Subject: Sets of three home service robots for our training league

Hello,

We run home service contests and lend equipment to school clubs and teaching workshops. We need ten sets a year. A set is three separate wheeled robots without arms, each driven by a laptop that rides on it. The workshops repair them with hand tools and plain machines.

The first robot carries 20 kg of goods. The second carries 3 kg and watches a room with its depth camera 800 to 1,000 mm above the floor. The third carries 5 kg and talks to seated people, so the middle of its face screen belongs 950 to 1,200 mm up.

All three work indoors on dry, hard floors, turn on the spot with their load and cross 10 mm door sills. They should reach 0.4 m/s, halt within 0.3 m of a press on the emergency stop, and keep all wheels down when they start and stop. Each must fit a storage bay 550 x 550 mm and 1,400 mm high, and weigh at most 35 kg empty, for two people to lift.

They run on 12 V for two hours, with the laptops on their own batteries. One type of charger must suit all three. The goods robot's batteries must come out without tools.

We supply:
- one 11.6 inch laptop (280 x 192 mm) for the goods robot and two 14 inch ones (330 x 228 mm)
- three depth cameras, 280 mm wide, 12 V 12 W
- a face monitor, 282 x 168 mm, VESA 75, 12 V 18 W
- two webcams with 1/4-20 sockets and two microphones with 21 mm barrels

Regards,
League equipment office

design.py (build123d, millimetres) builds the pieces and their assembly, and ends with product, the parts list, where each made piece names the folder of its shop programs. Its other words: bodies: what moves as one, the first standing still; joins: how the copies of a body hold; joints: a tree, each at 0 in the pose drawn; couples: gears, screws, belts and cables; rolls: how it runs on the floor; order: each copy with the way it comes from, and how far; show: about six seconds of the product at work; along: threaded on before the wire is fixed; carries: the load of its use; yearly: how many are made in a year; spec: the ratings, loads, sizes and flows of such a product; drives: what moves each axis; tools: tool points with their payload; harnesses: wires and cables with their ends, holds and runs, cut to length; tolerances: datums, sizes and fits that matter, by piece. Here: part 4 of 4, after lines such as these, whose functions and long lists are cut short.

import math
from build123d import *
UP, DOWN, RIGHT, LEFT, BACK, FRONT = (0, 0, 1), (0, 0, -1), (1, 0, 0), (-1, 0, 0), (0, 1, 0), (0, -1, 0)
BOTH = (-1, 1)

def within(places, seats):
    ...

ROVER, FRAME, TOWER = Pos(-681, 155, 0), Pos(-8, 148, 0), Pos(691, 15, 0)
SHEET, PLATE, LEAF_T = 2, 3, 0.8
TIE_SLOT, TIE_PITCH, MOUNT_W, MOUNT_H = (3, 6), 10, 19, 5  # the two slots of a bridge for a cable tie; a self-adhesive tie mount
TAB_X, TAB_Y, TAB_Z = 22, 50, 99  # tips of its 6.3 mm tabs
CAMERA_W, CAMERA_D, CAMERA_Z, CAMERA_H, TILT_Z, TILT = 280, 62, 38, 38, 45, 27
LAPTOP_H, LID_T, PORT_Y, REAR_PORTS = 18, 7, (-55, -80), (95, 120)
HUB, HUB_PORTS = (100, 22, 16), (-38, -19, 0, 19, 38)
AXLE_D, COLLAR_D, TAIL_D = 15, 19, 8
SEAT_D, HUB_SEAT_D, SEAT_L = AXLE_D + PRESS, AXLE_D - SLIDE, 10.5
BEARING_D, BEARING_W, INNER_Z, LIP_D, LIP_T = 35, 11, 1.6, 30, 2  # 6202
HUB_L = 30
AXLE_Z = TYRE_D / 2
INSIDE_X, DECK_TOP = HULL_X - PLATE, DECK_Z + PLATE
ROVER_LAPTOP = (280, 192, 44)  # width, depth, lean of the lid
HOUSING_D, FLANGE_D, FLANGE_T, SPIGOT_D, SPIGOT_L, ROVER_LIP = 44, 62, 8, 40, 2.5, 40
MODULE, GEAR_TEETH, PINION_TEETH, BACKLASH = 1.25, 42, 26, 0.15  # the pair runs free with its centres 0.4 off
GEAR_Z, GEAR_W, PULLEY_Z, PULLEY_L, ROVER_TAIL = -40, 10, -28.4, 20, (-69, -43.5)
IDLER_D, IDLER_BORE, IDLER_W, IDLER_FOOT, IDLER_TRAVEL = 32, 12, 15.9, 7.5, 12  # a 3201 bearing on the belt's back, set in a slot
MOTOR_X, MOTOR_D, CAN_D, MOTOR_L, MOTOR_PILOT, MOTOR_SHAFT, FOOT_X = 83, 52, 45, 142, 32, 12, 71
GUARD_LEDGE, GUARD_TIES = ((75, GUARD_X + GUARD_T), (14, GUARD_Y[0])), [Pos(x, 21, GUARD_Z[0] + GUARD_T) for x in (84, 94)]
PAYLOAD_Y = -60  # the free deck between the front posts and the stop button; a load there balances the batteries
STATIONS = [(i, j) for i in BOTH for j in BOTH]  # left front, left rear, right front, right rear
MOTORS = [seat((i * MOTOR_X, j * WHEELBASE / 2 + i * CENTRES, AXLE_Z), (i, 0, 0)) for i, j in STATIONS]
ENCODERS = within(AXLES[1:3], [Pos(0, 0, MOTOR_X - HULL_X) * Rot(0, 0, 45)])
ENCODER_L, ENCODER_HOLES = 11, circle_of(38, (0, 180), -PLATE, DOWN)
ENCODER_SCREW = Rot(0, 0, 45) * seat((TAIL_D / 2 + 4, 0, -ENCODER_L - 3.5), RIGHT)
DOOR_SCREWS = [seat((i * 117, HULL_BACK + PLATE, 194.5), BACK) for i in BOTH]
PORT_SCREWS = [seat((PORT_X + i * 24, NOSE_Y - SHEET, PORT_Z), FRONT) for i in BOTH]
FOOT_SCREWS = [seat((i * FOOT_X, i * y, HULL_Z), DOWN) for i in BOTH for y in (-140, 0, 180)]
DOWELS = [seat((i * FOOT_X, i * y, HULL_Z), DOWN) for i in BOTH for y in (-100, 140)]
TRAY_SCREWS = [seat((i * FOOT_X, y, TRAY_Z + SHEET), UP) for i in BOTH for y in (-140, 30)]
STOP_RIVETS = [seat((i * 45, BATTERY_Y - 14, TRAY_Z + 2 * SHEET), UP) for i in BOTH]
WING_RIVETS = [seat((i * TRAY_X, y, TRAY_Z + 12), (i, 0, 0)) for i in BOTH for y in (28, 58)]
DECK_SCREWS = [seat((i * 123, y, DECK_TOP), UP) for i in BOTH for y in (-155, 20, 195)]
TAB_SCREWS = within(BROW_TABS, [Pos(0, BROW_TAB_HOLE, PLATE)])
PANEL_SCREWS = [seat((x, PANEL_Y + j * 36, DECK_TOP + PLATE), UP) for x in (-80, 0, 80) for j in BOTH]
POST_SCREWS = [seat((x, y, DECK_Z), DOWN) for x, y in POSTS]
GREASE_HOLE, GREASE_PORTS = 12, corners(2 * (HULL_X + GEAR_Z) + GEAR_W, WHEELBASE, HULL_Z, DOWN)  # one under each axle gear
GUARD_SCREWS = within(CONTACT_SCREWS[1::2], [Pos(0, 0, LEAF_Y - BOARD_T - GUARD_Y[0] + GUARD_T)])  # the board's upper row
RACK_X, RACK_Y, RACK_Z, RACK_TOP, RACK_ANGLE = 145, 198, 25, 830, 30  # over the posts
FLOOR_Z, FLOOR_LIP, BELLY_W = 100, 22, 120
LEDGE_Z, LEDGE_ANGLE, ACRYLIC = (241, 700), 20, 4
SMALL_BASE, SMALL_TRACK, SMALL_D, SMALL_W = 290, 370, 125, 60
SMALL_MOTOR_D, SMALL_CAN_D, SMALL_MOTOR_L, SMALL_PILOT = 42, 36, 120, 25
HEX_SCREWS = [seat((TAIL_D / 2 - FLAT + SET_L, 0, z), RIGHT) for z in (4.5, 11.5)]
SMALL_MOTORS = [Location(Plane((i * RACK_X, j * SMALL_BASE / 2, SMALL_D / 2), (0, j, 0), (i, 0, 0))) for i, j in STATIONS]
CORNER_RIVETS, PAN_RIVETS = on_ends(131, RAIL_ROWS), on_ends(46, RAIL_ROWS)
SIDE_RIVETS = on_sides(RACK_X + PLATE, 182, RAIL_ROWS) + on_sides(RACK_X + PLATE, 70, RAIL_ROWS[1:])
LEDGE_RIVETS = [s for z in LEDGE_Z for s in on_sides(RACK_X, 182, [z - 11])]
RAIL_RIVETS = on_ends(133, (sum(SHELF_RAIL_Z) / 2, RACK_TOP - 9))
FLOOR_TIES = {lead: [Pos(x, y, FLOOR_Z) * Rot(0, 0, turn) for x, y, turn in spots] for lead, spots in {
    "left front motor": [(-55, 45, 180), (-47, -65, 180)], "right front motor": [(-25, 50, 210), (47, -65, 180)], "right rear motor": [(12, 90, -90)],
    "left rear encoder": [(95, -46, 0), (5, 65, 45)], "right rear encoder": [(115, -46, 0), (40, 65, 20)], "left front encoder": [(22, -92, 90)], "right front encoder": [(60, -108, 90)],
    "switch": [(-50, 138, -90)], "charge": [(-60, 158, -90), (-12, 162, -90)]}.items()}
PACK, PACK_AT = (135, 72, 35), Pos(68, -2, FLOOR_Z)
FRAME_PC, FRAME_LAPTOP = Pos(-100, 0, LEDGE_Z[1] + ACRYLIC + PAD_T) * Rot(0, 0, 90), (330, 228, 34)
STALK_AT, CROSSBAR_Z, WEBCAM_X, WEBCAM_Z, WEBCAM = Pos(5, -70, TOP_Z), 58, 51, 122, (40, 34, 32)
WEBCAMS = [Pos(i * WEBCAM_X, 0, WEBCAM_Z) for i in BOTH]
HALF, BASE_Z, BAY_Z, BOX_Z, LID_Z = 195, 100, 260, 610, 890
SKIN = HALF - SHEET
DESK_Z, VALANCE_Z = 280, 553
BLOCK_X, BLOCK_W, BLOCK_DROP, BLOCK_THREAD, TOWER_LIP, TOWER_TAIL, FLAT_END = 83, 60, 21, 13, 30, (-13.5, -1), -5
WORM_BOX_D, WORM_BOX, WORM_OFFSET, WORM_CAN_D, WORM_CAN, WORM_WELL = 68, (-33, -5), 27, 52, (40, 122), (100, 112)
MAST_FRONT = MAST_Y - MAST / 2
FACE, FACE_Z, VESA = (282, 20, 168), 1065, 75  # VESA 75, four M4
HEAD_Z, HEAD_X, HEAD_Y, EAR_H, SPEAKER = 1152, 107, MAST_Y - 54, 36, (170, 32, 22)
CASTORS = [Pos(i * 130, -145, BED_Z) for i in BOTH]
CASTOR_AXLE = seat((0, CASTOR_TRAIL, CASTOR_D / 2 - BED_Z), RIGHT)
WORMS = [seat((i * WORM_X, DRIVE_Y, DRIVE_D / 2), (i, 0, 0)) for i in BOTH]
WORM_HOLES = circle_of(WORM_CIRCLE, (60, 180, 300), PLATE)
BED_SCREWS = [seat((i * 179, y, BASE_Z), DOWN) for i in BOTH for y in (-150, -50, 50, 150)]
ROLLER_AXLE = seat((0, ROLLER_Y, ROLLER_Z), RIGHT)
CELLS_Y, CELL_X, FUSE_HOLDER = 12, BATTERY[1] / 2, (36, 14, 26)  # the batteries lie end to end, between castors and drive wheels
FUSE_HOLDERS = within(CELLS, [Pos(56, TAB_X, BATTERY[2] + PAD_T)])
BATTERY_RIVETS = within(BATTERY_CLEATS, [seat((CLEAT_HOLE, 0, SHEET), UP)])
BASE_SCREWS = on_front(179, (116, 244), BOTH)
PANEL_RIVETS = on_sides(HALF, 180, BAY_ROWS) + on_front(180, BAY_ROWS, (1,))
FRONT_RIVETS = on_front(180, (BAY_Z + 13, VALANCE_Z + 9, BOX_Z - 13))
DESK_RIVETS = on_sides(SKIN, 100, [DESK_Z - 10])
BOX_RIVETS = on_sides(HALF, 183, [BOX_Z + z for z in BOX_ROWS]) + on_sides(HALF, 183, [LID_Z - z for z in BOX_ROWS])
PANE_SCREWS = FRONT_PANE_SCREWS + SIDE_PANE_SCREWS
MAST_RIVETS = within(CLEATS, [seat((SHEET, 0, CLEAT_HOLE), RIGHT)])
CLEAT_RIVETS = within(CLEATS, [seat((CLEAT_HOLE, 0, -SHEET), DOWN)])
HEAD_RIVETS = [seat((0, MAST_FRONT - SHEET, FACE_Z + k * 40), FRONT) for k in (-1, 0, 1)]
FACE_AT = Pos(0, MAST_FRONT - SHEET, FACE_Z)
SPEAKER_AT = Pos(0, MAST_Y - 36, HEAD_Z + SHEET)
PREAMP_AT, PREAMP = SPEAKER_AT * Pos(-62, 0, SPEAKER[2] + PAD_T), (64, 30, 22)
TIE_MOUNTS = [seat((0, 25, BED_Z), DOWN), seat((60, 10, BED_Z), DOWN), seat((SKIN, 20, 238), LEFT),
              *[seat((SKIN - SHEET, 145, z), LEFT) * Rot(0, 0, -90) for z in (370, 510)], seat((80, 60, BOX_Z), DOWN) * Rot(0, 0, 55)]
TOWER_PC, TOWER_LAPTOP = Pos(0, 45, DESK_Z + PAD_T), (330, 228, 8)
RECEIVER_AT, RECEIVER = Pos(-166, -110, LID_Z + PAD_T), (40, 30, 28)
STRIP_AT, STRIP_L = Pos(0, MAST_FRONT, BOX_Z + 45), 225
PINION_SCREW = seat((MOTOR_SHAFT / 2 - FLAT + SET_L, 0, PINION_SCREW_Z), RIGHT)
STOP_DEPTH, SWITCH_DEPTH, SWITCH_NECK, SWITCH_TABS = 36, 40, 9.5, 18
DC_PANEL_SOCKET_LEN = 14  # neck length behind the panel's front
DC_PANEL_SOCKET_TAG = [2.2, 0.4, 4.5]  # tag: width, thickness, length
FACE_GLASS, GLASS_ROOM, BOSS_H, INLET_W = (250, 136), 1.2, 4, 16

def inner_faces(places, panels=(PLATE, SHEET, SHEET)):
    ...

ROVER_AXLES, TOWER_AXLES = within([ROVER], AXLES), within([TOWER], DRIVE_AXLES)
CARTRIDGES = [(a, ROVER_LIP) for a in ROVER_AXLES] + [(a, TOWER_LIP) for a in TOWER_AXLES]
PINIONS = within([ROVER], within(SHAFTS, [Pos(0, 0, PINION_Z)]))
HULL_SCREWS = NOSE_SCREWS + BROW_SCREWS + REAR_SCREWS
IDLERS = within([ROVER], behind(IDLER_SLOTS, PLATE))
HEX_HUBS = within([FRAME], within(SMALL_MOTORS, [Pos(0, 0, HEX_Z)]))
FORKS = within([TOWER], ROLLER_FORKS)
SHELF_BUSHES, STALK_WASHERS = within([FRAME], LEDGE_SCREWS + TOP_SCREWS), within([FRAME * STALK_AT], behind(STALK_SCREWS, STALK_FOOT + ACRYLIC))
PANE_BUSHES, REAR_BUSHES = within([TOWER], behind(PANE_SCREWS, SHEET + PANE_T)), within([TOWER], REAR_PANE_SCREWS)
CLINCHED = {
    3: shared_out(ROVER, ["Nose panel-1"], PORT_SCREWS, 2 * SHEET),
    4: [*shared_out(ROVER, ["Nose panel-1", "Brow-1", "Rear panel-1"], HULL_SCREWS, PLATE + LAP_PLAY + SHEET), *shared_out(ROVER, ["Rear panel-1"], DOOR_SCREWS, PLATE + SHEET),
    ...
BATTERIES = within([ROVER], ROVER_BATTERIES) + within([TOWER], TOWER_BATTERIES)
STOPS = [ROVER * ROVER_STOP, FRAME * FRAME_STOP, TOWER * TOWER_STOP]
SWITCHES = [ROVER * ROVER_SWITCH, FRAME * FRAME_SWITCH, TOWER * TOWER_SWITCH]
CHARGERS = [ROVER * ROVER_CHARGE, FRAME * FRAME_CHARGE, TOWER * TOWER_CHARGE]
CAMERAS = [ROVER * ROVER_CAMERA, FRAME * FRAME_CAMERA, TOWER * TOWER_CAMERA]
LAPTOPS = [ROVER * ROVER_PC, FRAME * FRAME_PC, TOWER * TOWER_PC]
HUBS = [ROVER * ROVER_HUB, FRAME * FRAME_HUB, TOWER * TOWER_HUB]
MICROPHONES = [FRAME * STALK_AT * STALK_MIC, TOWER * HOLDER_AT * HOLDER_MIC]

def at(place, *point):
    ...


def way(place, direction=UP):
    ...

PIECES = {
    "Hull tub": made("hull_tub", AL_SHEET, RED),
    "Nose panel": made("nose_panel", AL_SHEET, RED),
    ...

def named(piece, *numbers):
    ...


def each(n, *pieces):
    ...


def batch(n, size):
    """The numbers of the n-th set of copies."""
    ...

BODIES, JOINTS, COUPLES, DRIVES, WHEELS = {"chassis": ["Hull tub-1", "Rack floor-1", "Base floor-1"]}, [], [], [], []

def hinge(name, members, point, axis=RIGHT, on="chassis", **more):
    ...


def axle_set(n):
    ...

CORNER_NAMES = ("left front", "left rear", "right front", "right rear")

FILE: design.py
for n, corner in enumerate(CORNER_NAMES, 1):
    wheel, motor = f"Rover {corner} wheel", f"Rover {corner} motor"
    hinge(wheel, each(n, "Rover axle", "Axle gear", "Pulley", "Shim ring", "Gear key", "Shaft circlip", "Rover rim", "Rover tyre") + axle_set(n)
          + each(n - 1, "Encoder hub", "Encoder set screw, thread lock") * (n in (2, 3)), at(ROVER_AXLES[n - 1], 0, 0, ROVER_LIP / 2))
    hinge(motor, each(n, "Rover motor shaft", "Motor pinion", "Pinion set screw, thread lock"), at(ROVER * MOTORS[n - 1]))
    COUPLES.append({"follows": motor, "drive": wheel, "ratio": -GEAR_TEETH / PINION_TEETH, "between": each(n, "Motor pinion", "Axle gear")})
    DRIVES.append({"joint": wheel, "by": each(n, "Rover motor", "Rover motor shaft"), "rated": 6.5, "peak": 10, "speed": 378})
    WHEELS.append([wheel, f"Rover tyre-{n}"])
    wheel = f"Frame {corner} wheel"
    hinge(wheel, each(n, "Frame motor shaft", "Hexagon hub", "Frame rim", "Frame tyre", "Rim screw, thread lock") + named("Hub set screw, thread lock", *batch(n, 2)), at(FRAME * SMALL_MOTORS[n - 1]))
    DRIVES.append({"joint": wheel, "by": each(n, "Frame motor", "Frame motor shaft"), "rated": 1.8, "peak": 3, "speed": 456})
    WHEELS.append([wheel, f"Frame tyre-{n}"])

for n, side in enumerate(("left", "right"), 1):
    COUPLES.insert(0, {"follows": f"Rover {side} rear wheel", "drive": f"Rover {side} front wheel", "between": named("Pulley", 2 * n, 2 * n - 1), "belt": f"Timing belt-{n}"})
    hinge(f"Rover {side} idler", [f"Idler outer ring-{n}"], at(IDLERS[n - 1], 0, 0, IDLER_FOOT + IDLER_W / 2))
    wheel, swivel, roller = f"Tower {side} wheel", f"Tower {side} castor swivel", f"Tower {side} castor wheel"
    hinge(wheel, each(n, "Tower axle", "Drive wheel", "Coupling", "Worm motor shaft") + named("Coupling set screw, thread lock", *batch(n, 2)) + axle_set(n + 4),
          at(TOWER_AXLES[n - 1], 0, 0, TOWER_LIP / 2))
    DRIVES.append({"joint": wheel, "by": each(n, "Worm motor", "Worm motor shaft"), "rated": 4.5, "peak": 9, "speed": 384})
    hinge(swivel, [f"Castor fork-{n}"], at(TOWER * CASTORS[n - 1]), UP)
    hinge(roller, [f"Castor wheel-{n}"], at(TOWER * CASTORS[n - 1] * CASTOR_AXLE), on=swivel)
    WHEELS += [[wheel, f"Drive wheel-{n}"], [roller, f"Castor wheel-{n}"]]
    hinge(f"Tower {side} anti-tip roller", [f"Anti-tip roller-{n}"], at(FORKS[n - 1] * ROLLER_AXLE))

ROBOTS = ("Rover", "Frame", "Tower")
CAMERA_FEET = ("Black camera foot-1", "White camera foot-1", "Black camera foot-2")
CAMERA_HEADS = ("Black camera head-1", "White camera head-1", "Black camera head-2")
HUB_COPIES = ("Black USB hub-1", "White USB hub-1", "White USB hub-2")
MOTOR_BOARDS = ("Motor board-1", "Small motor board-1", "Tower motor board-1")
MAIN_SWITCHES = ("Main switch-1", "Small main switch-1", "Main switch-2")
for n, (robot, foot, head, place) in enumerate(zip(ROBOTS, CAMERA_FEET, CAMERA_HEADS, CAMERAS), 1):
    hinge(f"{robot} camera tilt", [head, f"Camera lenses-{n}"], at(place, 0, 0, TILT_Z), range=[-TILT, TILT])
    DRIVES.append({"joint": f"{robot} camera tilt", "by": [foot, head], "rated": 0.15, "peak": 0.3, "speed": 30})

# ---------------------------------------------------------------- joins
JOINS = [["Brow floor-1", "Brow-1", "weld"],  # TIG, stitched from inside
         ["Door pad-1", "Battery door-1", "glue"], ["Clamp pad-1", "Angle cleat-5", "glue"], ["Clamp pad-2", "Angle cleat-6", "glue"], ["Light strip-1", "Mast-1", "glue"],
         ["Face screen-1", "Face monitor-1", "glue"],
         ["Pack strap-1", "Battery pack-1", "tie"], ["Pack strap-1", "Rack floor-1", "tie"],  # the strap closes on itself by hook and loop
         ["Idler inner ring-1", "Idler stub-1", "press"], ["Idler inner ring-2", "Idler stub-2", "press"],
         # The knurled inserts are pressed in hot
         ["Brass insert-1", "Sensor stalk-1", "press"], ["Brass insert-2", "Microphone holder-1", "press"], ["Brass insert-3", "Microphone holder-1", "press"]]
JOINS += [[copy, "Front pane-1", "glue"] for copy in each(1, "Large sign", "Wide sign", "Small sign", "Badge")]
JOINS += [[f"Tie mount-{n}", sheet, "glue"] for n, sheet in enumerate(("Base floor-1", "Base floor-1", "Base side-2", "Bay panel-2", "Bay panel-2", "Light box floor-1"), 1)]
for n, axle in enumerate(named("Rover axle", 1, 2, 3, 4) + named("Tower axle", 1, 2), 1):
    JOINS += [[ring, axle, "press"] for ring in named("Bearing inner ring", *batch(n, 2))]
for n, sheet in enumerate(("Battery tray-1", "Rack floor-1", "Base floor-1"), 1):
    JOINS += [[standoff, sheet, "press"] for standoff in named("Standoff", *batch(n, 8))]
CONTACT_SET = range(25, 31)  # the contact board's standoffs
JOINS += [[standoff, "Battery stop-1", "press"] for standoff in named("Standoff", *CONTACT_SET)]
JOINS += [[pin, "Battery tray-1", "press"] for pin in named("Lane pin", *batch(1, 6))]
JOINS += [[leaf, "Contact board-1", "solder"] for leaf in named("Battery leaf", *batch(1, 6))]
for n in (1, 2):
    JOINS += [[dowel, sheet, "press"] for dowel in named("Plate dowel", *batch(n, 2)) for sheet in ("Hull tub-1", f"Motor plate-{n}")]
    JOINS += [[strap, other, "tie"] for strap in named("Battery strap", *batch(n, 2)) for other in (f"Lead battery-{n + 3}", "Base floor-1")]
CLINCH_NUTS = [(f"M{d} clinch nut-{n}", sheet, place) for d, nuts in CLINCHED.items() for n, (sheet, place) in enumerate(nuts, 1)]
JOINS += [[name, sheet, "press"] for name, sheet, _ in CLINCH_NUTS]
# Each pad is two self-adhesive halves that part by hook and loop; it is drawn as one and glued on both sides
for n, (robot, shelf) in enumerate(zip(ROBOTS, ("Top shelf-1", "Clear shelf-2", "Laptop shelf-1")), 1):
    JOINS += [[pad, other, "glue"] for pad in named("Laptop pad", *batch(n, 2)) for other in (shelf, f"{robot} laptop base-1")]
DEVICES = (*HUB_COPIES, "Sound adapter-1", "Gamepad receiver-1", "Battery fuse-1", "Battery fuse-2")
for n, pair in enumerate(zip(DEVICES, ("Camera shelf-1", "Clear shelf-2", "Light box lid-1", "Speaker bar-1", "Light box lid-1", "Lead battery-4", "Lead battery-5")), 1):
    JOINS += [[f"Device pad-{n}", other, "glue"] for other in pair]
for n, pair in enumerate(zip(CAMERA_FEET, ("Camera shelf-1", "Top plate-1", "Light box lid-1")), 1):
    JOINS += [[f"Camera pad-{n}", other, "glue"] for other in pair]


# ---------------------------------------------------------------- order of assembly
def put(what, side=None, travel=60):
    step = {"put": [what] if isinstance(what, str) else what}
    return {**step, "from": side, "travel": travel} if side else step


def led(what, *path):
    return {**put(what), "path": path}


def greased(step):
    return {**step, "grease": "brush 1 g of NLGI 2 open-gear grease with MoS2 into the teeth of each; renew it every 100 hours through the plugs in the tub's floor"}


def fasten(piece, seats, numbers=None, travel=20):
    """One step for each direction from which these fasteners go in."""
    sides = {}
    for n in numbers or range(1, len(seats) + 1):
        sides.setdefault(tuple(way(seats[n - 1])), []).append(f"{piece}-{n}")
    return [put(names, side, travel) for side, names in sides.items()]


def rivet_where(piece, seats, wanted):
    """Sets the rivets whose x, y and z are wanted, so that each piece is fast before the next is taken up."""
    return fasten(piece, seats, [n for n, place in enumerate(seats, 1) if wanted(*place.position)])


def aside(name, steps, *path):
    return [{"group": name, "steps": steps}, led("@" + name, *path)]


def with_nuts(sheet):
    return [put(sheet), *[put(name, way(place), 20) for name, host, place in CLINCH_NUTS if host == sheet]]


def cartridge(n, housing, axle, out):
    """Two bearings pressed on an axle, slid into their housing and shut in by the circlip."""
    inward, rings = (-out, 0, 0), [each(k, "Bearing inner ring", "Bearing outer ring") for k in batch(n, 2)]
    return [put(housing), *aside(f"axle {n}", [put(axle), put(rings[0], inward, 90), put(rings[1], (out, 0, 0))], (-out * 90, 0, 0)),
            put(f"Bore circlip-{n}", inward, 80), put(f"Wheel key-{n}", way(CARTRIDGES[n - 1][0], RIGHT), 40)]


def wheel_on(n, wheel, out):
    return [put(wheel, (out, 0, 0), 110), put(f"Wheel washer-{n}", (out, 0, 0)), put(f"Wheel screw, thread lock-{n}", (out, 0, 0))]


def standoffs_in(n):
    return put(named("Standoff", *batch(n, 8)), DOWN, 20)


def boards_in(n):
    return [put([MOTOR_BOARDS[n - 1], f"Controller board-{n}"], UP), put(named("Board screw", *batch(n, 8)), UP)]


def stop_in(n):
    out, inward = way(STOPS[n - 1]), way(STOPS[n - 1], DOWN)
    return [put(each(n, "Stop button body", "Stop button head"), out), put(f"Stop button nut-{n}", inward, 45)]


def switches_in(n):
    out, inward = way(SWITCHES[n - 1]), way(SWITCHES[n - 1], DOWN)
    return [put(each(n, "Charge socket", "Charge socket contacts"), out), put([MAIN_SWITCHES[n - 1], f"Charge socket nut-{n}"], inward, 40), put(f"Main switch nut-{n}", out)]


def camera_on(n):
    return [put(f"Camera pad-{n}", UP, 100), put([CAMERA_FEET[n - 1], CAMERA_HEADS[n - 1], f"Camera lenses-{n}"], UP, 100)]


def laptop_on(n, travel):
    return [put(named("Laptop pad", *batch(n, 2)), UP, travel), put([f"{ROBOTS[n - 1]} laptop {part}-1" for part in ("base", "lid", "screen")], UP, travel)]


def hub_on(n):
    return [put(f"Device pad-{n}", UP, 150), put(HUB_COPIES[n - 1], UP, 150)]


def rover_steps():
    steps = with_nuts("Hull tub-1") + fasten("Grease plug", GREASE_PORTS)
    for n, (out, _) in enumerate(STATIONS, 1):
        steps += aside(f"Rover cartridge {n}", [*cartridge(n, f"Bearing housing-{n}", f"Rover axle-{n}", out), put(f"Shim ring-{n}", (-out, 0, 0), 90), put(f"Gear key-{n}", UP, 40)], (out * 80, 0, 0))
        steps += [put(named("Housing screw, thread lock", *batch(n, 4)), (-out, 0, 0), 20)]
    for n, out in enumerate(BOTH, 1):
        pair, inward = batch(n, 2), ((-out * 77, 0, 0), (0, 0, 200))
        steps += aside(f"belt {n}", [put(named("Pulley", *pair)), {"put": [f"Timing belt-{n}"], "in_place": "wound"}], *inward)  # the endless belt is looped over them slack
        steps += [greased(led(named("Axle gear", *pair), *inward)), led(named("Shaft circlip", *pair), *inward)]
        idler = [put(f"Idler stub-{n}"), put(each(n, "Idler inner ring", "Idler outer ring"), (-out, 0, 0)), put(f"Idler circlip-{n}", (-out, 0, 0))]
        steps += [*aside(f"idler {n}", idler, (-out * 40, 0, 0), (0, 0, 200)), put(f"Idler washer-{n}", (out, 0, 0)), put(f"Idler screw, thread lock-{n}", (out, 0, 0))]
    for n, out in enumerate(BOTH, 1):
        pair, outward, inward = batch(n, 2), (out, 0, 0), (-out, 0, 0)
        steps += aside(f"Rover drive {n}", [
            *with_nuts(f"Motor plate-{n}"), *[put(each(k, "Rover motor", "Rover motor shaft"), inward) for k in pair], put(named("Rover motor screw, thread lock", *batch(n, 8)), outward),
            greased(put(named("Motor pinion", *pair), outward)), *fasten("Pinion set screw, thread lock", within(PINIONS, [PINION_SCREW]), pair),
            put(each(n, "Encoder", "Encoder hub"), inward), put(named("Encoder screw", *pair), inward)], (-out * 21.5, 0, 0), (0, 0, 200))
        steps += fasten("Plate dowel", DOWELS, pair) + fasten("Motor plate screw, thread lock", FOOT_SCREWS, batch(n, 3))
        steps += fasten("Encoder set screw, thread lock", within(ENCODERS, [ENCODER_SCREW]), [n])
    leaves = [step for n in batch(1, 6) for step in (put(f"Leaf screw-{n}", FRONT), put(f"Battery leaf-{n}", BACK), put(f"Leaf nut-{n}", BACK))]
    steps += aside("tray", [
        put("Battery tray-1"), standoffs_in(1), put(named("Lane pin", *batch(1, 6)), DOWN, 20), put(named("Grommet", 1, 2), UP),
        *aside("battery stop", [put("Battery stop-1"), put(named("Standoff", *CONTACT_SET), BACK, 20)], (0, 0, 60)), *fasten("Stop rivet", STOP_RIVETS + WING_RIVETS),
        *aside("contacts", [put("Contact board-1"), *leaves], (0, -70, 0)), put(named("Board screw", *CONTACT_SET[:3]), FRONT),
        put("Contact guard-1", FRONT, 70), *fasten("Guard screw, thread lock", GUARD_SCREWS)], (0, 0, 200))
    steps += fasten("Tray screw, thread lock", TRAY_SCREWS) + boards_in(1) + switches_in(1)
    steps += aside("nose", [*with_nuts("Nose panel-1"), put("Port cover-1", FRONT), *fasten("Port screw", PORT_SCREWS)], (0, -80, 0))
    steps += aside("brow", [put("Brow-1"), put("Brow floor-1", DOWN), *with_nuts("Brow-1")[1:]], (0, -80, 0))
    steps += aside("rear", with_nuts("Rear panel-1"), (0, 60, 0))
    steps += fasten("Hull screw, thread lock", HULL_SCREWS) + [put(f"Lead battery-{n}", BACK, 170) for n in (1, 2, 3)]
    steps += aside("deck", [*with_nuts("Deck-1"), put(named("Shelf post", *batch(1, 4)), UP), *fasten("Post screw, thread lock", POST_SCREWS), put("Deck grommet-1", UP), *stop_in(1)], (0, 0, 80))
    steps += fasten("Deck screw, thread lock", DECK_SCREWS + TAB_SCREWS) + [put("Access panel-1", UP, 170), *fasten("Access screw", PANEL_SCREWS)]
    steps += aside("door", [put("Battery door-1"), put("Door pad-1", FRONT)], (0, 40, 0)) + fasten("Door screw", DOOR_SCREWS)
    steps += aside("camera shelf", [put("Camera shelf-1"), *camera_on(1), *hub_on(1)], (0, 0, 40))
    steps += [put(named("Shelf post", *batch(2, 4)), UP, 100), put("Top shelf-1", UP), put(named("Post washer", *batch(1, 4)), UP), put(named("Dome nut", *batch(1, 4)), UP), *laptop_on(1, 60)]
    for n, (out, _) in enumerate(STATIONS, 1):
        steps += wheel_on(n, each(n, "Rover rim", "Rover tyre"), out)
    return steps


def bushes_in(kind, places, numbers):
    return fasten(f"{kind} washer", places, numbers) + fasten(f"{kind} bush", places, numbers)


def shelf_bolts(n):
    past_posts = lambda i, j: [(0, 40 * j, 0)] if n == 3 else [(0, -40 * j, 0), (70 * i, 0, 0)]
    nuts = [led(f"Shelf nut-{k}", (0, 0, -25), *past_posts(*corner)) for k, corner in zip(batch(n, 4), STATIONS)]
    return [*bushes_in("Shelf", SHELF_BUSHES, batch(n, 4)), put(named("Shelf screw", *batch(n, 4)), UP, 20), *nuts]


def frame_steps():
    steps = [put("Rack floor-1"), put(named("Grommet", 3, 4, 5), UP), standoffs_in(2), *boards_in(2), put("Battery pack-1", UP), {"put": ["Pack strap-1"], "in_place": "tied"}]
    for n, out in enumerate(BOTH, 1):
        pair, outward = batch(n, 2), (out, 0, 0)
        motors = [step for k in pair for step in (put(each(k, "Frame motor", "Frame motor shaft"), (-out, 0, 0)), put(named("Frame motor screw, thread lock", *batch(k, 4)), outward))]
        steps += aside(f"Frame drive {n}", [
            put(f"Motor rail-{n}"), *motors, put(named("Hexagon hub", *pair), outward), *fasten("Hub set screw, thread lock", within(HEX_HUBS, HEX_SCREWS), batch(n, 4))], (0, 0, -100))
        steps += rivet_where("Side rivet", SIDE_RIVETS, lambda x, y, z: x * out > 0 and abs(y) < RACK_Y - RACK_ANGLE)
    for post, (i, j) in zip(("Rack post left-2", "Rack post right-1", "Rack post right-2", "Rack post left-1"), STATIONS):
        steps += [put(post, UP, 150), *rivet_where("Side rivet", SIDE_RIVETS, lambda x, y, z: x * i > 0 and y * j > RACK_Y - RACK_ANGLE)]
    ends, on_belly = PAN_RIVETS + CORNER_RIVETS, lambda x, y, z: abs(x) < BELLY_W / 2 and z < SMALL_D / 2
    steps += [put("Front rail-1", FRONT), *rivet_where("End rivet", ends, lambda x, y, z: y < 0 and not on_belly(x, y, z))]
    steps += aside("switch rail", [put("Switch rail-1"), *switches_in(2)], (0, 70, 0)) + rivet_where("End rivet", ends, lambda x, y, z: y > 0 and not on_belly(x, y, z))
    for n, travel in ((1, 620), (2, 160)):
        for k in batch(n, 2):
            steps += [put(f"Ledge-{k}", UP, travel), *fasten("Ledge rivet", LEDGE_RIVETS, batch(k, 2))]
        steps += [put(f"Clear shelf-{n}", UP, travel), *shelf_bolts(n)]
    steps += [put("Belly strap-1", DOWN), *rivet_where("End rivet", ends, on_belly), *laptop_on(2, 160), *hub_on(2)]
    for n, j in ((1, 1), (2, -1)):
        steps += [put(f"Shelf rail-{n}", (0, j, 0)), *rivet_where("Rail rivet", RAIL_RIVETS, lambda x, y, z: y * j > 0 and z < LEDGE_Z[1]),
                  put(f"Top rail-{n}", UP), *rivet_where("Rail rivet", RAIL_RIVETS, lambda x, y, z: y * j > 0 and z > LEDGE_Z[1])]
    stalk = [put("Sensor stalk-1"), put("Brass insert-1", FRONT), put(named("Webcam", 1, 2), UP), put(named("Tripod screw", 1, 2), DOWN, 130), put("USB microphone-1", UP, 110), put("Microphone set screw-1", FRONT)]
    steps += aside("Frame head", [put("Top plate-1"), *aside("stalk", stalk, (0, 0, 40)), put(named("Stalk washer", 1, 2), DOWN), put(named("Stalk screw", 1, 2), DOWN), put(named("Stalk nut", 1, 2), UP, 20), *camera_on(2), *stop_in(2)], (0, 0, 120))
    steps += shelf_bolts(3)
    for n, (out, _) in enumerate(STATIONS, 1):
        steps += [put(each(n, "Frame rim", "Frame tyre"), (out, 0, 0)), put(f"Rim screw, thread lock-{n}", (out, 0, 0))]
    return steps


def tower_steps():
    steps = [*with_nuts("Base floor-1"), put(named("Floor grommet", 1, 2), UP), *fasten("Tie mount", TIE_MOUNTS, (1, 2)), standoffs_in(3), *boards_in(3)]
    for n, out in enumerate(BOTH, 1):
        outward = (out, 0, 0)
        wheel = cartridge(n + 4, f"Bearing block-{n}", f"Tower axle-{n}", out) + wheel_on(n + 4, f"Drive wheel-{n}", out)
        steps += aside(f"Tower drive {n}", [
            put(f"Motor bracket-{n}"), put(each(n, "Worm motor", "Worm motor shaft"), (-out, 0, 0)), put(named("Worm motor screw, thread lock", *batch(n, len(WORM_HOLES))), outward),
            put(f"Coupling-{n}", outward), *aside(f"Tower cartridge {n}", wheel, (out * 30, 0, 0)), put(named("Coupling set screw, thread lock", *batch(n, 2)), FRONT)], (0, 0, -180))
        steps += [put(named("Block screw, thread lock", *batch(n, 4)), UP), put(named("Bracket screw, thread lock", *batch(n, 2)), DOWN)]
        steps += [put(each(n, "Castor plate", "Castor fork", "Castor wheel"), DOWN), put(named("Castor screw", *batch(n, 4)), DOWN, 20), put(named("Castor nut", *batch(n, 4)), UP)]
    for n, out in enumerate(BOTH, 1):
        steps += [put(f"Angle cleat-{n + 4}", UP), *fasten("Battery cleat rivet", BATTERY_RIVETS, [n]), put(f"Clamp pad-{n}", (-out, 0, 0), 20), put(f"Lead battery-{n + 3}", UP, 100),
                  {"put": named("Battery strap", *batch(n, 2)), "in_place": "tied"}, put(f"Device pad-{n + 5}", UP), put(f"Battery fuse-{n}", UP)]
    for n, out in enumerate(BOTH, 1):
        steps += aside(f"base side {n}", with_nuts(f"Base side-{n}") + (fasten("Tie mount", TIE_MOUNTS, [3]) if n == 2 else []), (out * 40, 0, 0)) + fasten("Floor screw, thread lock", BED_SCREWS, batch(n, 4))
    steps += aside("base front", [put("Base front-1"), *stop_in(3)], (0, -70, 0)) + fasten("Base screw", BASE_SCREWS, batch(1, 4))
    rollers = [step for n in (1, 2) for step in (put(f"Roller fork-{n}", BACK), put(named("Fork rivet", *batch(n, 3)), BACK), put(each(n, "Anti-tip roller", "Roller sleeve"), DOWN),
                                                 put(f"Roller screw-{n}", RIGHT, 45), put(f"Roller nut-{n}", LEFT, 20))]
    steps += aside("base back", [put("Base back-1"), *rollers, *switches_in(3)], (0, 60, 0)) + fasten("Base screw", BASE_SCREWS, batch(2, 4))
    steps += [put(named("Floor screw, thread lock", 9, 10), DOWN, 20)]
    for n in (1, 2):
        steps += [*aside(f"bay side {n}", with_nuts(f"Bay panel-{n}") + (fasten("Tie mount", TIE_MOUNTS, (4, 5)) if n == 2 else []), (0, 0, 40)), put(named("Stack screw, thread lock", *batch(n, 2)), UP, 20)]
    steps += [put("Laptop shelf-1", FRONT, 400), *fasten("Shelf rivet", DESK_RIVETS), put("Grommet-6", UP)]
    bay = PANEL_RIVETS + FRONT_RIVETS
    back, front = [put("Bay panel-3")], [put("Bay post left-1")]  # each is riveted up on the bench, then to the side panels
    for n, i in enumerate(BOTH, 1):
        back += [put(f"Bay post rear-{n}", BACK), *rivet_where("Bay rivet", bay, lambda x, y, z: x * i > 0 and y > SKIN)]
    for n, rail in enumerate(("Bay rail-1", "Valance-1", "Bay rail-2"), len(PANEL_RIVETS) + 1):
        front += [put(rail, BACK), *fasten("Bay rivet", bay, [n])]
    front += [put("Bay post right-1", FRONT), *rivet_where("Bay rivet", bay, lambda x, y, z: x > 0 and y < -SKIN)]
    steps += aside("bay back", back, (0, 60, 0)) + rivet_where("Bay rivet", bay, lambda x, y, z: 0 < y < SKIN) + laptop_on(3, 350)
    steps += aside("bay front", front, (0, -60, 0)) + rivet_where("Bay rivet", bay, lambda x, y, z: -SKIN < y < 0)
    mast = [put("Mast-1"), *fasten("Angle cleat", MAST_RIVETS), *fasten("Mast rivet", MAST_RIVETS), put("Light strip-1", FRONT)]
    steps += aside("mast foot", [put("Light box floor-1"), put("Grommet-7", UP), put("Tie mount-6", DOWN), *aside("mast", mast, (0, 0, 40)), *fasten("Cleat rivet", CLEAT_RIVETS, (1, 2))], (0, 0, 40))
    steps += [put(named("Stack screw, thread lock", *batch(2, 4)), UP)]
    for n, (i, j) in enumerate(((-1, 1), (1, 1), (1, -1), (-1, -1)), 1):
        steps += aside(f"rear post {n}", with_nuts(f"Light box post-{n}"), (0, 0, 60)) if j > 0 else [put(f"Light box front post-{n - 2}", UP)]
        steps += rivet_where("Box rivet", BOX_RIVETS[:8], lambda x, y, z: x * i > 0 and y * j > 0)
    steps += [put("Front pane-1", UP, 300), put(named("Side pane", 1, 2), UP, 300), put(named("Side pane", 3, 4), UP, 300), *fasten("Pane screw", PANE_SCREWS),
              *[led(copy, [40 * v for v in way(place)], (0, 0, 260)) for n, place in enumerate(PANE_BUSHES, 1) for copy in each(n, "Pane washer", "Pane bush", "Pane nut")],
              *aside("lid", [put("Light box lid-1"), *camera_on(3), *hub_on(3), put("Device pad-5", UP), put("Gamepad receiver-1", UP)], (0, 0, 300)),
              *fasten("Box rivet", BOX_RIVETS, batch(2, 8)), *fasten("Cleat rivet", CLEAT_RIVETS, (3, 4)), put("Grommet-8", UP)]
    steps += aside("speaker", [put("Head bracket-1"), put("Speaker bar-1", UP), put(named("Speaker screw", 1, 2), DOWN), put("Device pad-4", UP), put("Sound adapter-1", UP)], (0, -60, 0))
    steps += [*fasten("Head rivet", HEAD_RIVETS), led(["Face monitor-1", "Face screen-1"], (0, -8, 0), (-360, 0, 0)), put(named("Monitor screw", *batch(1, 4)), BACK),
              *aside("holder", [put("Microphone holder-1"), put("Brass insert-2", RIGHT), put("Brass insert-3", BACK)], (0, 0, 80)),
              put("Holder screw-1", BACK), put("Shotgun microphone-1", way(MICROPHONES[1]), 120), put("Microphone set screw-2", RIGHT),
              put(each(1, "Large sign", "Wide sign", "Small sign", "Badge"), FRONT),
              put(named("Rear pane", 1, 2), BACK), *bushes_in("Pane", PANE_BUSHES + REAR_BUSHES, batch(4, 4)), put(named("Rear pane screw", *batch(1, 4)), BACK)]
    return steps


# ---------------------------------------------------------------- wiring
# Rails, alike in the three robots; J, F and K are on the motor board:
#   CELL  12 V: each lead battery through a 10 A fuse of its own (Frame's pack has its protection board) > J1
#         charge socket, for a 14.4 V 2 A charger > J10 > diode > 3 A fuse F2 > CELL. A robot charges with its main switch off, and can't drive on the charger.
#   BAT   12 V: CELL > J11 > main switch with its breaker, 10 A on Frame and 25 A on the others
#   VM    12 V: BAT > 35 A stop relay K1 > left and right bridge, 30 A each > brake relays K2, K3 > a fuse for each motor, 4 A on Frame and 7.5 A on the others > J2 to J5
#         Rover takes 20 A when it turns on the spot with its load, 22 A at rated torque and 34 A for seconds; Frame takes 8 A at rated torque, Tower 13 A and 24 A for a second.
#         Stopped or switched off, K2 and K3 lay the motors across a resistor. On 0.68 ohm loaded Rover halts in 0.2 m, and creeps at under 0.1 m/s on a slope of 1 in 8.
#         The tall robots have 27 ohm: on the level they brake with 0.22 g at the most, keep all wheels down and halt in under 0.2 m.
#   +12V  5 A, regulated: BAT > 5 A fuse F1 > low-voltage cut-off > converter > a resettable fuse each for camera (J8), Tower's light strip (J9) and tablet (J12), and LOGIC
#   LOGIC 12 V, 1 A: controller (J6), and stop button (J7) > coils of K1 to K3, the bridges' enable pins and the controller's RUN input
#   +5V   0.1 A and +3V3 0.1 A: the controller's regulators > encoders (its J3 to J6) and microcontroller
#   USB   5 V, 0.9 A from the laptop's own battery: hub, webcams, microphones, speaker and gamepad receiver; data only to controller, camera and face tablet
HARNESSES = []
POWER_D, BRAID_D, SUPPLY_D, SIGNAL_D, USB_D = 6, 7.6, 3.2, 2.4, 3.6  # room for a motor pair, a braided pair, a thin pair, an encoder lead and a USB cable


def socket(board, n, ref, **more):
    return {"board": MOTOR_BOARDS[n - 1] if board == "Motor" else f"{board} board-{n}", "ref": ref, "keyed": "a sleeve with the socket's number", **more}


def end(copy, by, place, point, out, row=RIGHT, **more):
    return {"on": copy, "by": by, "at": at(place, *point), "out": way(place, out), "row": way(place, row), **more}


def tape(copy, point, along=BACK, name="tape"):
    return {name: {"by": "tape", "on": copy, "at": point, "along": along}}


def tie(copy, point):
    return {"tie": {"tie": copy, "at": point, "along": UP}}


def strapped(copy, place, across, lift):
    return {"tie": copy, "at": at(place, across, 0, lift), "along": way(place, BACK)}


def under_floor(lead, d):
    """Ties that hold a lead d across up against Frame's floor."""
    return {f"tie{n}": strapped("Rack floor-1", place, 0, -SHEET - d / 2) for n, place in enumerate(FLOOR_TIES[lead], 1)}


def on_mounts(numbers, across, d):
    return {f"mount{n}": strapped(f"Tie mount-{n}", TIE_MOUNTS[n - 1], across, MOUNT_H + d / 2) for n in numbers}


def on_guard(n, d):
    return {"guard": strapped("Contact guard-1", GUARD_TIES[n - 1], 0, d / 2)}


def breakouts(**places):
    return {name: {"at": point, "along": along} for name, (point, along) in places.items()}


DRIVES_IN = ("Encoder set screw, thread lock-2", "End rivet-16", "Castor nut-8")  # Rover's tray is lowered over these leads, their plugs drawn up through its grommets
BOARDS_IN = ("Board screw-8", *DRIVES_IN[1:])
BASE_DONE = ("Lead battery-3", "End rivet-16", "Base screw-8")
ALL_DONE = ("Wheel screw, thread lock-4", "Rim screw, thread lock-4", "Badge-1")


def harness(n, name, ends, runs, after=None, cover=None, holds=None, **content):
    """Points and holds are given about robot n's middle. It is laid while the base is open, unless a later step is named."""
    place = (ROVER, FRAME, TOWER)[n - 1]
    runs = [[at(place, *stop) if isinstance(stop, tuple) else stop for stop in run] for run in runs]
    HARNESSES.append({"name": f"{ROBOTS[n - 1]} {name}", "after": after or BASE_DONE[n - 1], "ends": ends, "runs": [{"via": run, "cover": cover} if cover else run for run in runs],
                      "holds": {key: {**hold, "at": at(place, *hold["at"])} for key, hold in (holds or {}).items()}, **content})


def pair(n, name, a, b, nets, size, amps, *run, pins=(1, 2), far_pins=(1, 2), colours=("red", "black"), cover="twisted", **more):
    wires = [[net, f"a.{pin}", f"b.{far}", f"{size} {colour}", amps] for net, pin, far, colour in zip(nets, pins, far_pins, colours)]
    harness(n, name, {"a": a, "b": b}, [("a", *run, "b")], cover=cover, wires=wires, **more)


def cord(n, name, a, b, *run, kind="black USB cable", d=3.5, after=None, **more):
    harness(n, name, {"a": a, "b": b}, [("a", *run, "b")], after or ALL_DONE[n - 1], cables=[{"kind": kind, "d": d, "from": "a", "to": "b", "amps": 0.9}], **more)


def motor_lead(n, name, k, motor, amps, *run, **more):
    plug = socket("Motor", n, f"J{k + 1}", after=BOARDS_IN[n - 1])
    pair(n, f"{name} motor lead", plug, motor, ("ML_A" if k < 3 else "MR_A", f"M{k}_B"), "AWG16 silicone", amps, *run, after=DRIVES_IN[n - 1], **more)


def encoder_lead(n, name, k, encoder, *run, **more):
    cores = zip(("+5V", "GND", f"ENC{k}_A", f"ENC{k}_B"), ("blue", "green", "yellow", "white"))
    harness(n, f"{name} encoder lead", {"a": socket("Controller", n, f"J{k + 2}", after=BOARDS_IN[n - 1]), "b": encoder}, [("a", *run, "b")], DRIVES_IN[n - 1], "twisted",
            wires=[[net, f"a.{pin}", f"b.{pin}", f"AWG26 {colour}", 0.03] for pin, (net, colour) in enumerate(cores, 1)], **more)


LINK = ["LOGIC", "GND", "ARM", "INA_L", "INB_L", "PWM_L", "INA_R", "INB_R", "PWM_R", "CS_L", "CS_R", "RUN", "VM_SENSE"]  # pin for pin between the boards
LINK_COLOURS = ["red", "black", "orange", "blue", "blue", "white", "green", "green", "white", "yellow", "yellow", "violet", "grey"]


def link_lead(n, *run, **more):
    harness(n, "board link", {"a": socket("Motor", n, "J6"), "b": socket("Controller", n, "J2")}, [("a", *run, "b")], **more,
            wires=[[net, f"a.{pin}", f"b.{pin}", f"AWG24 {colour}", 0.2] for pin, (net, colour) in enumerate(zip(LINK, LINK_COLOURS), 1)])


def stop_lead(n, *run, **more):
    pair(n, "stop lead", socket("Motor", n, "J7"), end(f"Stop button body-{n}", "solder", STOPS[n - 1], (0, 0, -STOP_DEPTH), DOWN, pitch=8), ("LOGIC", "STOP"), "AWG22", 0.2, *run, **more)


def charge_lead(n, *run, **more):
    tags = end(f"Charge socket contacts-{n}", "solder", CHARGERS[n - 1], (0, -2, -DC_PANEL_SOCKET_LEN - DC_PANEL_SOCKET_TAG[2]), DOWN, FRONT, pitch=4)  # centre plus
    pair(n, "charge lead", socket("Motor", n, "J10"), tags, ("CHARGE", "GND"), "AWG22", 2, *run, pins=(3, 1), **more)


def camera_end(n, x, by="lead", **more):
    return end(CAMERA_FEET[n - 1], by, CAMERAS[n - 1], (x, 36, 5), BACK, **more)


def camera_supply(n, *run, holds, after=None):  # the camera has one lead that forks into USB and a 12 V plug; both ends are put at its foot
    pair(n, "camera supply", socket("Motor", n, "J8"), camera_end(n, 10, "JST XH 2", after=ALL_DONE[n - 1]), ("CAMERA", "GND"), "AWG22", 1, *run, holds=holds, after=after or ALL_DONE[n - 1])


def hub_port(n, k):
    return end(HUB_COPIES[n - 1], "USB-A", HUBS[n - 1], (HUB_PORTS[k], 0, HUB[2]), UP)


def hub_lead(n):
    return end(HUB_COPIES[n - 1], "lead", HUBS[n - 1], (-HUB[0] / 2, 0, HUB[2] / 2), LEFT, BACK)


def laptop_port(n, side, k):
    """side: -1 or 1 for the laptop's left or right edge, 0 for its back."""
    width = (ROVER_LAPTOP, FRAME_LAPTOP, TOWER_LAPTOP)[n - 1][0]
    spot = ((side * width / 2, PORT_Y[k], LAPTOP_H / 2 + 1), (side, 0, 0), BACK) if side else ((REAR_PORTS[k], 0, LAPTOP_H / 2), BACK)
    return end(f"{ROBOTS[n - 1]} laptop base-1", "USB-A", LAPTOPS[n - 1], *spot, after=ALL_DONE[n - 1])


def battery_lead(n, battery, amps, *run, **more):
    pair(n, "battery lead", socket("Motor", n, "J1"), battery, ("CELL", "GND"), "AWG12 silicone", amps, *run, pins=(2, 1), far_pins=(2, 1), cover="braid", **more)


def switch_lead(n, size, amps, *run, **more):
    switch = end(MAIN_SWITCHES[n - 1], "spade 6.3", inner_faces(SWITCHES)[n - 1], (0, 0, -SWITCH_DEPTH), DOWN, pitch=SWITCH_TABS)
    pair(n, "switch lead", socket("Motor", n, "J11"), switch, ("CELL", "BAT"), f"{size} silicone", amps, *run, colours=("red", "orange"), cover="braid", **more)


def battery_tab(k, pole):
    return end(f"Lead battery-{k}", "spade 6.3", BATTERIES[k - 1], (-pole * TAB_X, TAB_Y, TAB_Z), FRONT)


def fuse_lead(k, i):
    return end(f"Battery fuse-{k}", "lead", TOWER * FUSE_HOLDERS[k - 1], (i * FUSE_HOLDER[0] / 2, 0, 5), (i, 0, 0), BACK)

# Rover
battery_lead(1, socket("Contact", 1, "J1"), 24, 160, (-94, -150, 212), (-118, -112, 212), "tape", 100, (-104, -8, 186), holds=tape("Hull tub-1", (-127, -52, 188)))
switch_lead(1, "AWG12", 24, 195, (-84, -118, 208), (-55, -50, 215), (-52, -10, 215))
rover_motors = [end(f"Rover motor-{k}", "lead", ROVER, (i * (MOTOR_X - MOTOR_L + 8), m.position.Y - j * CAN_D / 2, AXLE_Z), (0, -j, 0)) for k, (i, j), m in zip(batch(1, 4), STATIONS, MOTORS)]
motor_lead(1, "left front", 1, rover_motors[0], 5.5, 265, (-62, -25, 200), (-36, 24, 180), (-33, 27, 140), (-32, 12, 95), "tape", 175, (-22, -122, 82), (5, -138, 92), (42, -139, 108),
           holds=tape("Hull tub-1", (-25, -50, 81)))
motor_lead(1, "left rear", 2, rover_motors[1], 5.5, 235, (-58, -8, 186), (-35, 15, 170), (-33, 17, 140), (-20, 26, 108), (42, 45, 110))
motor_lead(1, "right front", 3, rover_motors[2], 5.5, 230, (-22, -22, 198), (-22, 14, 175), (-23, 17, 140), (-35, -10, 113))
motor_lead(1, "right rear", 4, rover_motors[3], 5.5, 190, (-12, -10, 186), (20, 20, 168), (22, 22, 140), (24, 20, 98), "tape", 175, (22, 122, 82), (-5, 138, 92), (-42, 139, 108),
           holds=tape("Hull tub-1", (25, 50, 81)))
rover_encoders = [end(f"Encoder-{k}", "lead", ROVER * place * Rot(0, 0, -45), (-12, 0, -ENCODER_L), DOWN, BACK) for k, place in enumerate(ENCODERS, 1)]
encoder_lead(1, "left", 1, rover_encoders[0], 310, (84, -95, 188), (80, -10, 175), (36, 25, 165), (32, 27, 140), (5, 22, 92), "tape", 155, (0, 120, 80), (-40, 130, 90), holds=tape("Hull tub-1", (4, 50, 79.3)))
encoder_lead(1, "right", 2, rover_encoders[1], 285, (74, -85, 180), (70, -15, 172), (35, 14, 162), (31, 16, 140), (5, -15, 88), "tape", 155, (0, -120, 80), (40, -130, 90), holds=tape("Hull tub-1", (-4, -50, 79.3)))
link_lead(1, 80, (18, -106, 190))
stop_lead(1, 215, (-10, -95, 195), (-40, -20, 205), (-42, 35, 198))
charge_lead(1, 205, (-66, -150, 200), (-72, -80, 238), (-95, -37, 230))
cord(1, "base USB", socket("Controller", 1, "J1"), laptop_port(1, -1, 1), 165, (56, 8, 162), (74, 5, 178), (88, -18, 195), (94, -5, 211), "guard", 185, (93, 42, 222), (91, 46, 260), (104, 95, 305),
     "tie", 355, (155, 100, 405), (190, 60, 500), (205, 5, 565), holds={**on_guard(2, USB_D), **tie("Shelf post-4", (110, 117.2, 345))}, after="Deck screw, thread lock-6")
camera_supply(1, 275, (-30, -150, 205), (70, -30, 218), "guard", 215, (84, 42, 222), (84, 47, 260), (112, 100, 310), "tie", 305, (150, 130, 405), (125, 110, 430), (50, 40, 422),
              holds={**on_guard(1, SUPPLY_D), **tie("Shelf post-4", (117.6, 125, 365))}, after=BASE_DONE[0])
cord(1, "camera USB", camera_end(1, -10), hub_port(1, 3), 305, (-10, 0, 425), (-20, 30, 475), (50, 30, 505), (108, 22, 490))
cord(1, "hub lead", hub_lead(1), laptop_port(1, 1, 1), 510, (100, 112, 425), (0, 105, 430), (-140, 50, 460), (-205, 5, 515), (-200, -30, 570))

# Frame
battery_lead(2, end("Battery pack-1", "XT60", FRAME * PACK_AT, (-PACK[0] / 2 + 15, 0, PACK[2]), UP), 10, 200, (0, -8, 190), (-92, -56, 182))
switch_lead(2, "AWG16", 10, 305, (-112, -20, 170), (-105, 85, 145), (-93, 103, 100), (-84, 122, 82), "tie1", 130, (-18, 120, 88), (-5, 98, 74), holds=under_floor("switch", BRAID_D))
frame_motors = [[end(f"Frame motor-{k}", "lead", FRAME * place, (-SMALL_CAN_D / 2, 0, z - SMALL_MOTOR_L), LEFT, BACK) for z in (22, 6)] for k, place in enumerate(SMALL_MOTORS, 1)]
motor_lead(2, "left front", 1, frame_motors[0][0], 2, 195, (-80, 70, 158), (-57, 98, 135), (-55, 100, 100), (-55, 82, 83), "tie1", 115, "tie2", 75, (-47, -100, 74),
           holds=under_floor("left front motor", POWER_D))
motor_lead(2, "left rear", 2, frame_motors[1][0], 2, 150, (-78, 84, 145), (-57, 108, 128), (-55, 110, 100), (-50, 108, 72))  # it drops straight from the grommet to its motor, over the belly strap
motor_lead(2, "right front", 3, frame_motors[2][0], 2, 185, (-38, 68, 157), (-44, 99, 132), (-45, 100, 100), (-41, 83, 83), "tie1", 145, "tie2", 75, (47, -100, 74),
           holds=under_floor("right front motor", POWER_D))
motor_lead(2, "right rear", 4, frame_motors[3][0], 2, 165, (-42, 82, 144), (-45, 109, 128), (-45, 110, 100), (-26, 98, 83), "tie1", 75, (42, 98, 76), holds=under_floor("right rear motor", POWER_D))
encoder_lead(2, "left rear", 1, frame_motors[1][1], 125, (80, -84, 140), (101, -71, 120), (101, -71, 98), (97, -62, 88), "tie1", 155, (55, 15, 93), "tie2", 90, (-28, 105, 68),
             holds=under_floor("left rear encoder", SIGNAL_D))
encoder_lead(2, "right rear", 2, frame_motors[3][1], 165, (75, -76, 150), (108, -70, 125), (109, -71, 98), (113, -62, 88), "tie1", 145, (80, 15, 92), "tie2", 80, (31, 105, 66),
             holds=under_floor("right rear encoder", SIGNAL_D))
encoder_lead(2, "left front", 3, frame_motors[0][1], 230, (65, -92, 156), (100, -80, 128), (101, -79, 98), (84, -86, 87), "tie1", 90, (-27, -104, 72), holds=under_floor("left front encoder", SIGNAL_D))
encoder_lead(2, "right front", 4, frame_motors[2][1], 245, (60, -102, 166), (108, -82, 132), (109, -79, 98), (98, -96, 87), "tie1", 65, (33, -108, 76), holds=under_floor("right front encoder", SIGNAL_D))
link_lead(2, 200, (-10, -45, 165), (28, -122, 165), cover="braid")
stop_lead(2, 605, (-25, -30, 170), (-3, -62, 215), (-2, -62, 243), (45, -20, 300), (125, 130, 390), "tape", 340, (105, 188, 660), (96, 190, 702), (75, 180, 755), (15, 162, 770),
          holds=tape("Rack post left-1", (141.3, 182, 540), UP), after=ALL_DONE[1])
charge_lead(2, 325, (-85, -55, 150), (-118, 60, 138), (-104, 106, 122), (-102, 109, 96), (-94, 132, 87), "tie1", 50, "tie2", 65, (18, 166, 78), holds=under_floor("charge", SUPPLY_D))
cord(2, "base USB", socket("Controller", 2, "J1"), laptop_port(2, 1, 1), 630, (-50, -112, 135), (-25, -85, 200), (-5, -73, 243), (20, -30, 320), (85, 120, 430), "tape", 325, (92, 184, 700), (60, 215, 735), (0, 225, 722),
     holds=tape("Rack post left-1", (122, 194.1, 560), UP))
camera_supply(2, 580, (-48, -76, 160), (5, -72, 243), (40, -30, 310), (100, 120, 410), "tape", 605, (104, 182, 702), (100, 150, 760), (58, -20, 800), (56, -38, 834), (52, -60, 862), (22, -98, 850),
              holds=tape("Rack post left-1", (133, 194.3, 520), UP))
cord(2, "hub lead", hub_lead(2), laptop_port(2, -1, 0), 210, (-22, -190, 718), (-18, -225, 725), (-42, -225, 720))
cord(2, "camera USB", camera_end(2, -10), hub_port(2, 0), 385, (-28, -85, 848), (-15, -40, 858), (30, -36, 866), (43, -42, 834), (32, -80, 802), (10, -160, 800))
webcam_ends = [end(f"Webcam-{k}", "lead", FRAME * STALK_AT * place, (0, WEBCAM[1] / 2, WEBCAM[2] / 2), BACK) for k, place in enumerate(WEBCAMS, 1)]
cord(2, "left webcam USB", webcam_ends[0], hub_port(2, 1), 385, (-35, -25, 955), (25, -40, 895), (44, -54, 834), (38, -90, 808), (28, -160, 800), d=3)
cord(2, "right webcam USB", webcam_ends[1], hub_port(2, 4), 355, (58, -28, 950), (56, -48, 885), (56, -54, 834), (66, -90, 804), (80, -160, 800), d=3)
cord(2, "microphone USB", end("USB microphone-1", "lead", MICROPHONES[0], (0, 0, 0), DOWN), hub_port(2, 2), 260, (20, -88, 866), (45, -72, 858), (50, -70, 834), (50, -100, 812), (46, -160, 800), d=3)

# Tower
for k, side in enumerate(("left", "right"), 1):
    harness(3, f"{side} fuse lead", {"a": battery_tab(k + 3, 1), "b": fuse_lead(k, 1)}, [("a", 42, "b")], "Battery fuse-2", wires=[[f"PLUS{k}", "a.1", "b.1", "AWG16 silicone red", 8]])
harness(3, "battery lead", {"plus1": fuse_lead(1, -1), "plus2": fuse_lead(2, -1), "minus1": battery_tab(4, -1), "minus2": battery_tab(5, -1), "board": socket("Motor", 3, "J1")},
        [("plus1", 50, "fork"), ("plus2", 100, (8, 25, 212), "fork"), ("minus1", 175, (-20, 30, 210), "fork"), ("minus2", 135, (25, -8, 210), "fork"), ("fork", 225, (-25, -110, 210), (-80, -168, 185), "board")],
        "Battery fuse-2", "braid", holds=breakouts(fork=((0, -35, 214), FRONT)),
        wires=[wire for k in (1, 2) for wire in (["CELL", f"plus{k}.1", "board.2", "AWG16 silicone red", 8], ["GND", f"minus{k}.1", "board.1", "AWG16 silicone black", 8])])
switch_lead(3, "AWG12", 16, 235, (-105, -135, 188), "tape", 185, (-110, 95, 225), holds=tape("Base side-1", (-188, 0, 225)))
worm_ends = [[end(f"Worm motor-{k}", "lead", TOWER * place, (WORM_CAN[0], WORM_OFFSET + 17, sum(WORM_BOX) / 2 + z), LEFT, UP) for z in (-8, 8)] for k, place in enumerate(WORMS, 1)]
motor_lead(3, "left", 1, worm_ends[0][0], 6.5, 285, (-50, -58, 160), (25, -72, 138), (32, -72, 102), (14, -52, 82), "mount1", 175, (-2, 90, 88), (0, 140, 80), (-8, 160, 90),
           holds=on_mounts([1], -POWER_D / 2, POWER_D))
motor_lead(3, "right", 3, worm_ends[1][0], 6.5, 215, (-8, -52, 150), (32, -62, 130), (37, -63, 102), (28, -42, 84), "mount1", 75, (10, 62, 90), holds=on_mounts([1], POWER_D / 2, POWER_D))
encoder_lead(3, "left", 1, worm_ends[0][1], 250, (38, -150, 150), (72, -85, 145), (77, -70, 102), (70, -50, 88), "mount2", 220, (30, 55, 84), (0, 90, 76), (0, 145, 74), (-20, 163, 86),
             holds=on_mounts([2], -SIGNAL_D / 2, SIGNAL_D))
encoder_lead(3, "right", 2, worm_ends[1][1], 230, (55, -150, 142), (86, -88, 138), (83, -65, 102), (78, -46, 88), "mount2", 95, (38, 62, 92), holds=on_mounts([2], SIGNAL_D / 2, SIGNAL_D))
link_lead(3, 105, (30, -124, 158))
stop_lead(3, 240, (0, -118, 172), (70, -105, 190), (120, -108, 192))
charge_lead(3, 340, (-68, -165, 160), (-110, -110, 185), (-150, -30, 236), "tape", 135, (-140, 140, 228), holds=tape("Base side-1", (-191.3, 70, 238)))
cord(3, "base USB", socket("Controller", 3, "J1"), laptop_port(3, 0, 1), 190, (170, -118, 140), "tape", 295, (160, 80, 228), (146, 118, 250), (146, 121, 280), (138, 118, 315), (122, 95, 305),
     holds=tape("Base side-2", (191.1, -20, 205)))
RISER = (3, 4, 5, 6)  # the three supply leads run side by side over these tie mounts, clear of the laptop


def riser(x, y):
    """From the base to the bay's ceiling, through the laptop shelf's grommet at x, y."""
    return (130, -70, 238), "mount3", 240, (168, 95, 243), (x, y, DESK_Z), "mount4", 145, "mount5", 195, (155, 112, 585), "mount6"


camera_supply(3, 405, (-25, -165, 210), *riser(155, 120), 275, (22, 22, 590), (5, 12, 612), "tape", 275, (5, 12, 890), (20, -5, 915), (36, -70, 899),
              holds={**on_mounts(RISER, 0, SUPPLY_D), **tape("Mast-1", (6, -20.8, 770), UP)})
pair(3, "light lead", socket("Motor", 3, "J9"), end("Light strip-1", "solder", TOWER * STRIP_AT, (0, -2, 0), DOWN, pitch=4), ("LIGHT", "GND"), "AWG22", 0.25,
     390, (-12, -168, 205), *riser(157, 126), 245, (22, 14, 590), (3, 4, 612), (18, -15, 645), (20, -50, 640), (10, -60, 622), "tie", 21,
     holds={**on_mounts(RISER, SUPPLY_D, SUPPLY_D), **tie("Mast-1", (0, MAST_FRONT - SUPPLY_D / 2, BOX_Z + 24))}, after="Stack screw, thread lock-8")
pair(3, "tablet supply", socket("Motor", 3, "J12"), end("Face monitor-1", "lead", TOWER * FACE_AT, (-(FACE[0] + INLET_W) / 2, -BOSS_H - 2, 6), BACK), ("TABLET", "GND"), "AWG22", 1.5,
     395, (-5, -172, 215), *riser(153, 131), 248, (16, 28, 590), (-1, 17, 612), "tape", 275, (-1, 16, 890), "head", 215, (-40, -22, 1062), (-135, -28, 1071),
     holds={**on_mounts(RISER, -SUPPLY_D, SUPPLY_D), **tape("Mast-1", (0, -20.8, 750), UP), **tape("Mast-1", (0, -20.8, 1000), UP, "head")}, after=ALL_DONE[2])
cord(3, "hub lead", hub_lead(3), laptop_port(3, 0, 0), 355, (-105, -15, 902), (-35, 8, 922), (-5, 10, 890), "tape", 590, (-5, 10, 612), (0, 40, 582), (70, 130, 500), (110, 140, 360), (96, 105, 298),
     holds=tape("Mast-1", (-6, -20.6, 730), UP))
cord(3, "camera USB", camera_end(3, -10), hub_port(3, 4), 75, (5, -72, 893), "tape", 210, (-70, -80, 925), (-100, -130, 975), holds=tape("Light box lid-1", (-28, -68, LID_Z + 1.9), LEFT))
cord(3, "monitor USB", end("Face monitor-1", "USB-C", TOWER * FACE_AT, (-FACE[0] / 2, -14, -24), LEFT, UP), hub_port(3, 3), 190, (-190, -80, 1028), (-180, -112, 990), (-135, -128, 970), kind="white USB cable")
cord(3, "speaker USB", end("Speaker bar-1", "lead", TOWER * SPEAKER_AT, (-70, SPEAKER[1] / 2, 11), BACK), hub_port(3, 0), 280, (-78, -25, 1145), (-105, -35, 1030), (-122, -55, 975), d=3)
cord(3, "sound adapter USB", end("Sound adapter-1", "lead", TOWER * PREAMP_AT, (-18, PREAMP[1] / 2, 11), BACK), hub_port(3, 1), 325, (-95, -25, 1170), (-150, -45, 1040), (-145, -80, 968), d=3)
cord(3, "gamepad receiver USB", end("Gamepad receiver-1", "lead", TOWER * RECEIVER_AT, (0, RECEIVER[1] / 2, 14), BACK), hub_port(3, 2), 150, (-166, -72, 925), (-155, -95, 968), d=3)
cord(3, "microphone lead", end("Shotgun microphone-1", "lead", MICROPHONES[1], (0, 0, 0), DOWN), end("Sound adapter-1", "jack", TOWER * PREAMP_AT, (14, PREAMP[1] / 2, 11), BACK),
     135, (-12, 35, 1178), (-44, 20, 1185), kind="black microphone cable", d=3)


# ---------------------------------------------------------------- close sizes
def axle_fits(tail, lip):
    """As drawn, js5 makes m5 of the bearings' seats; h6 leaves the hubs 0.03 to 0.06 of play."""
    seats = [[-SEAT_D / 2, 0, z] for z in (INNER_Z + BEARING_W / 2, lip - BEARING_W / 2)]
    hubs = [[-HUB_SEAT_D / 2, 0, z] for z in ((tail[1] + INNER_Z + 1) / 2, lip + HUB_L / 2)]
    return {"general": "ISO 2768-mK", "datums": [seats[0], [-(SEAT_D + COLLAR_D) / 4, 0, INNER_Z + BEARING_W]],
            "features": [{"at": point, "size": size, "ra": 0.8} for size, points in (("js5", seats), ("h6", hubs)) for point in points]}


LOOK = [{f"{robot} camera tilt": angle for robot in ROBOTS} for angle in (-22, 12, 0)]

product = {
    "name": "Three home service mobile robots: Rover, Frame and Tower",
    "yearly": 10,
    "pieces": PIECES,
    "bodies": BODIES,
    "joins": JOINS,
    "joints": JOINTS,
    "couples": COUPLES,
    "drives": DRIVES,
    "rolls": {"along": FRONT, "wheels": WHEELS},
    "tools": [{"on": "Deck-1", "at": at(ROVER, 0, PAYLOAD_Y, DECK_TOP), "payload_kg": 20}],
    "carries": [{"on": ["Deck-1"], "newtons": 200}, {"on": ["Clear shelf-1"], "newtons": 30}, {"on": ["Laptop shelf-1"], "newtons": 50}],
    "harnesses": HARNESSES,
    "tolerances": {"Rover axle": axle_fits(ROVER_TAIL, ROVER_LIP), "Tower axle": axle_fits(TOWER_TAIL, TOWER_LIP)},
    "order": rover_steps() + aside("Frame", frame_steps(), (0, -600, 0)) + aside("Tower", tower_steps(), (0, -600, 0)),
    "show": [{"move": {"roll": 500}, "seconds": 2}, {"light": True, "move": LOOK[0], "seconds": 1}, {"move": LOOK[1], "seconds": 1.5}, {"move": {"roll": 0, **LOOK[2]}, "seconds": 2}],
    # The mass is an estimate: Rover's 12 kg base with 7.5 kg of batteries and 5 kg on its deck, Frame 9 kg, Tower 25 kg.
    "spec": {"grams": 58500, "volts": 12, "run_hours": 2, "mates": [["Head bracket-1", "VESA 75"]]},
}
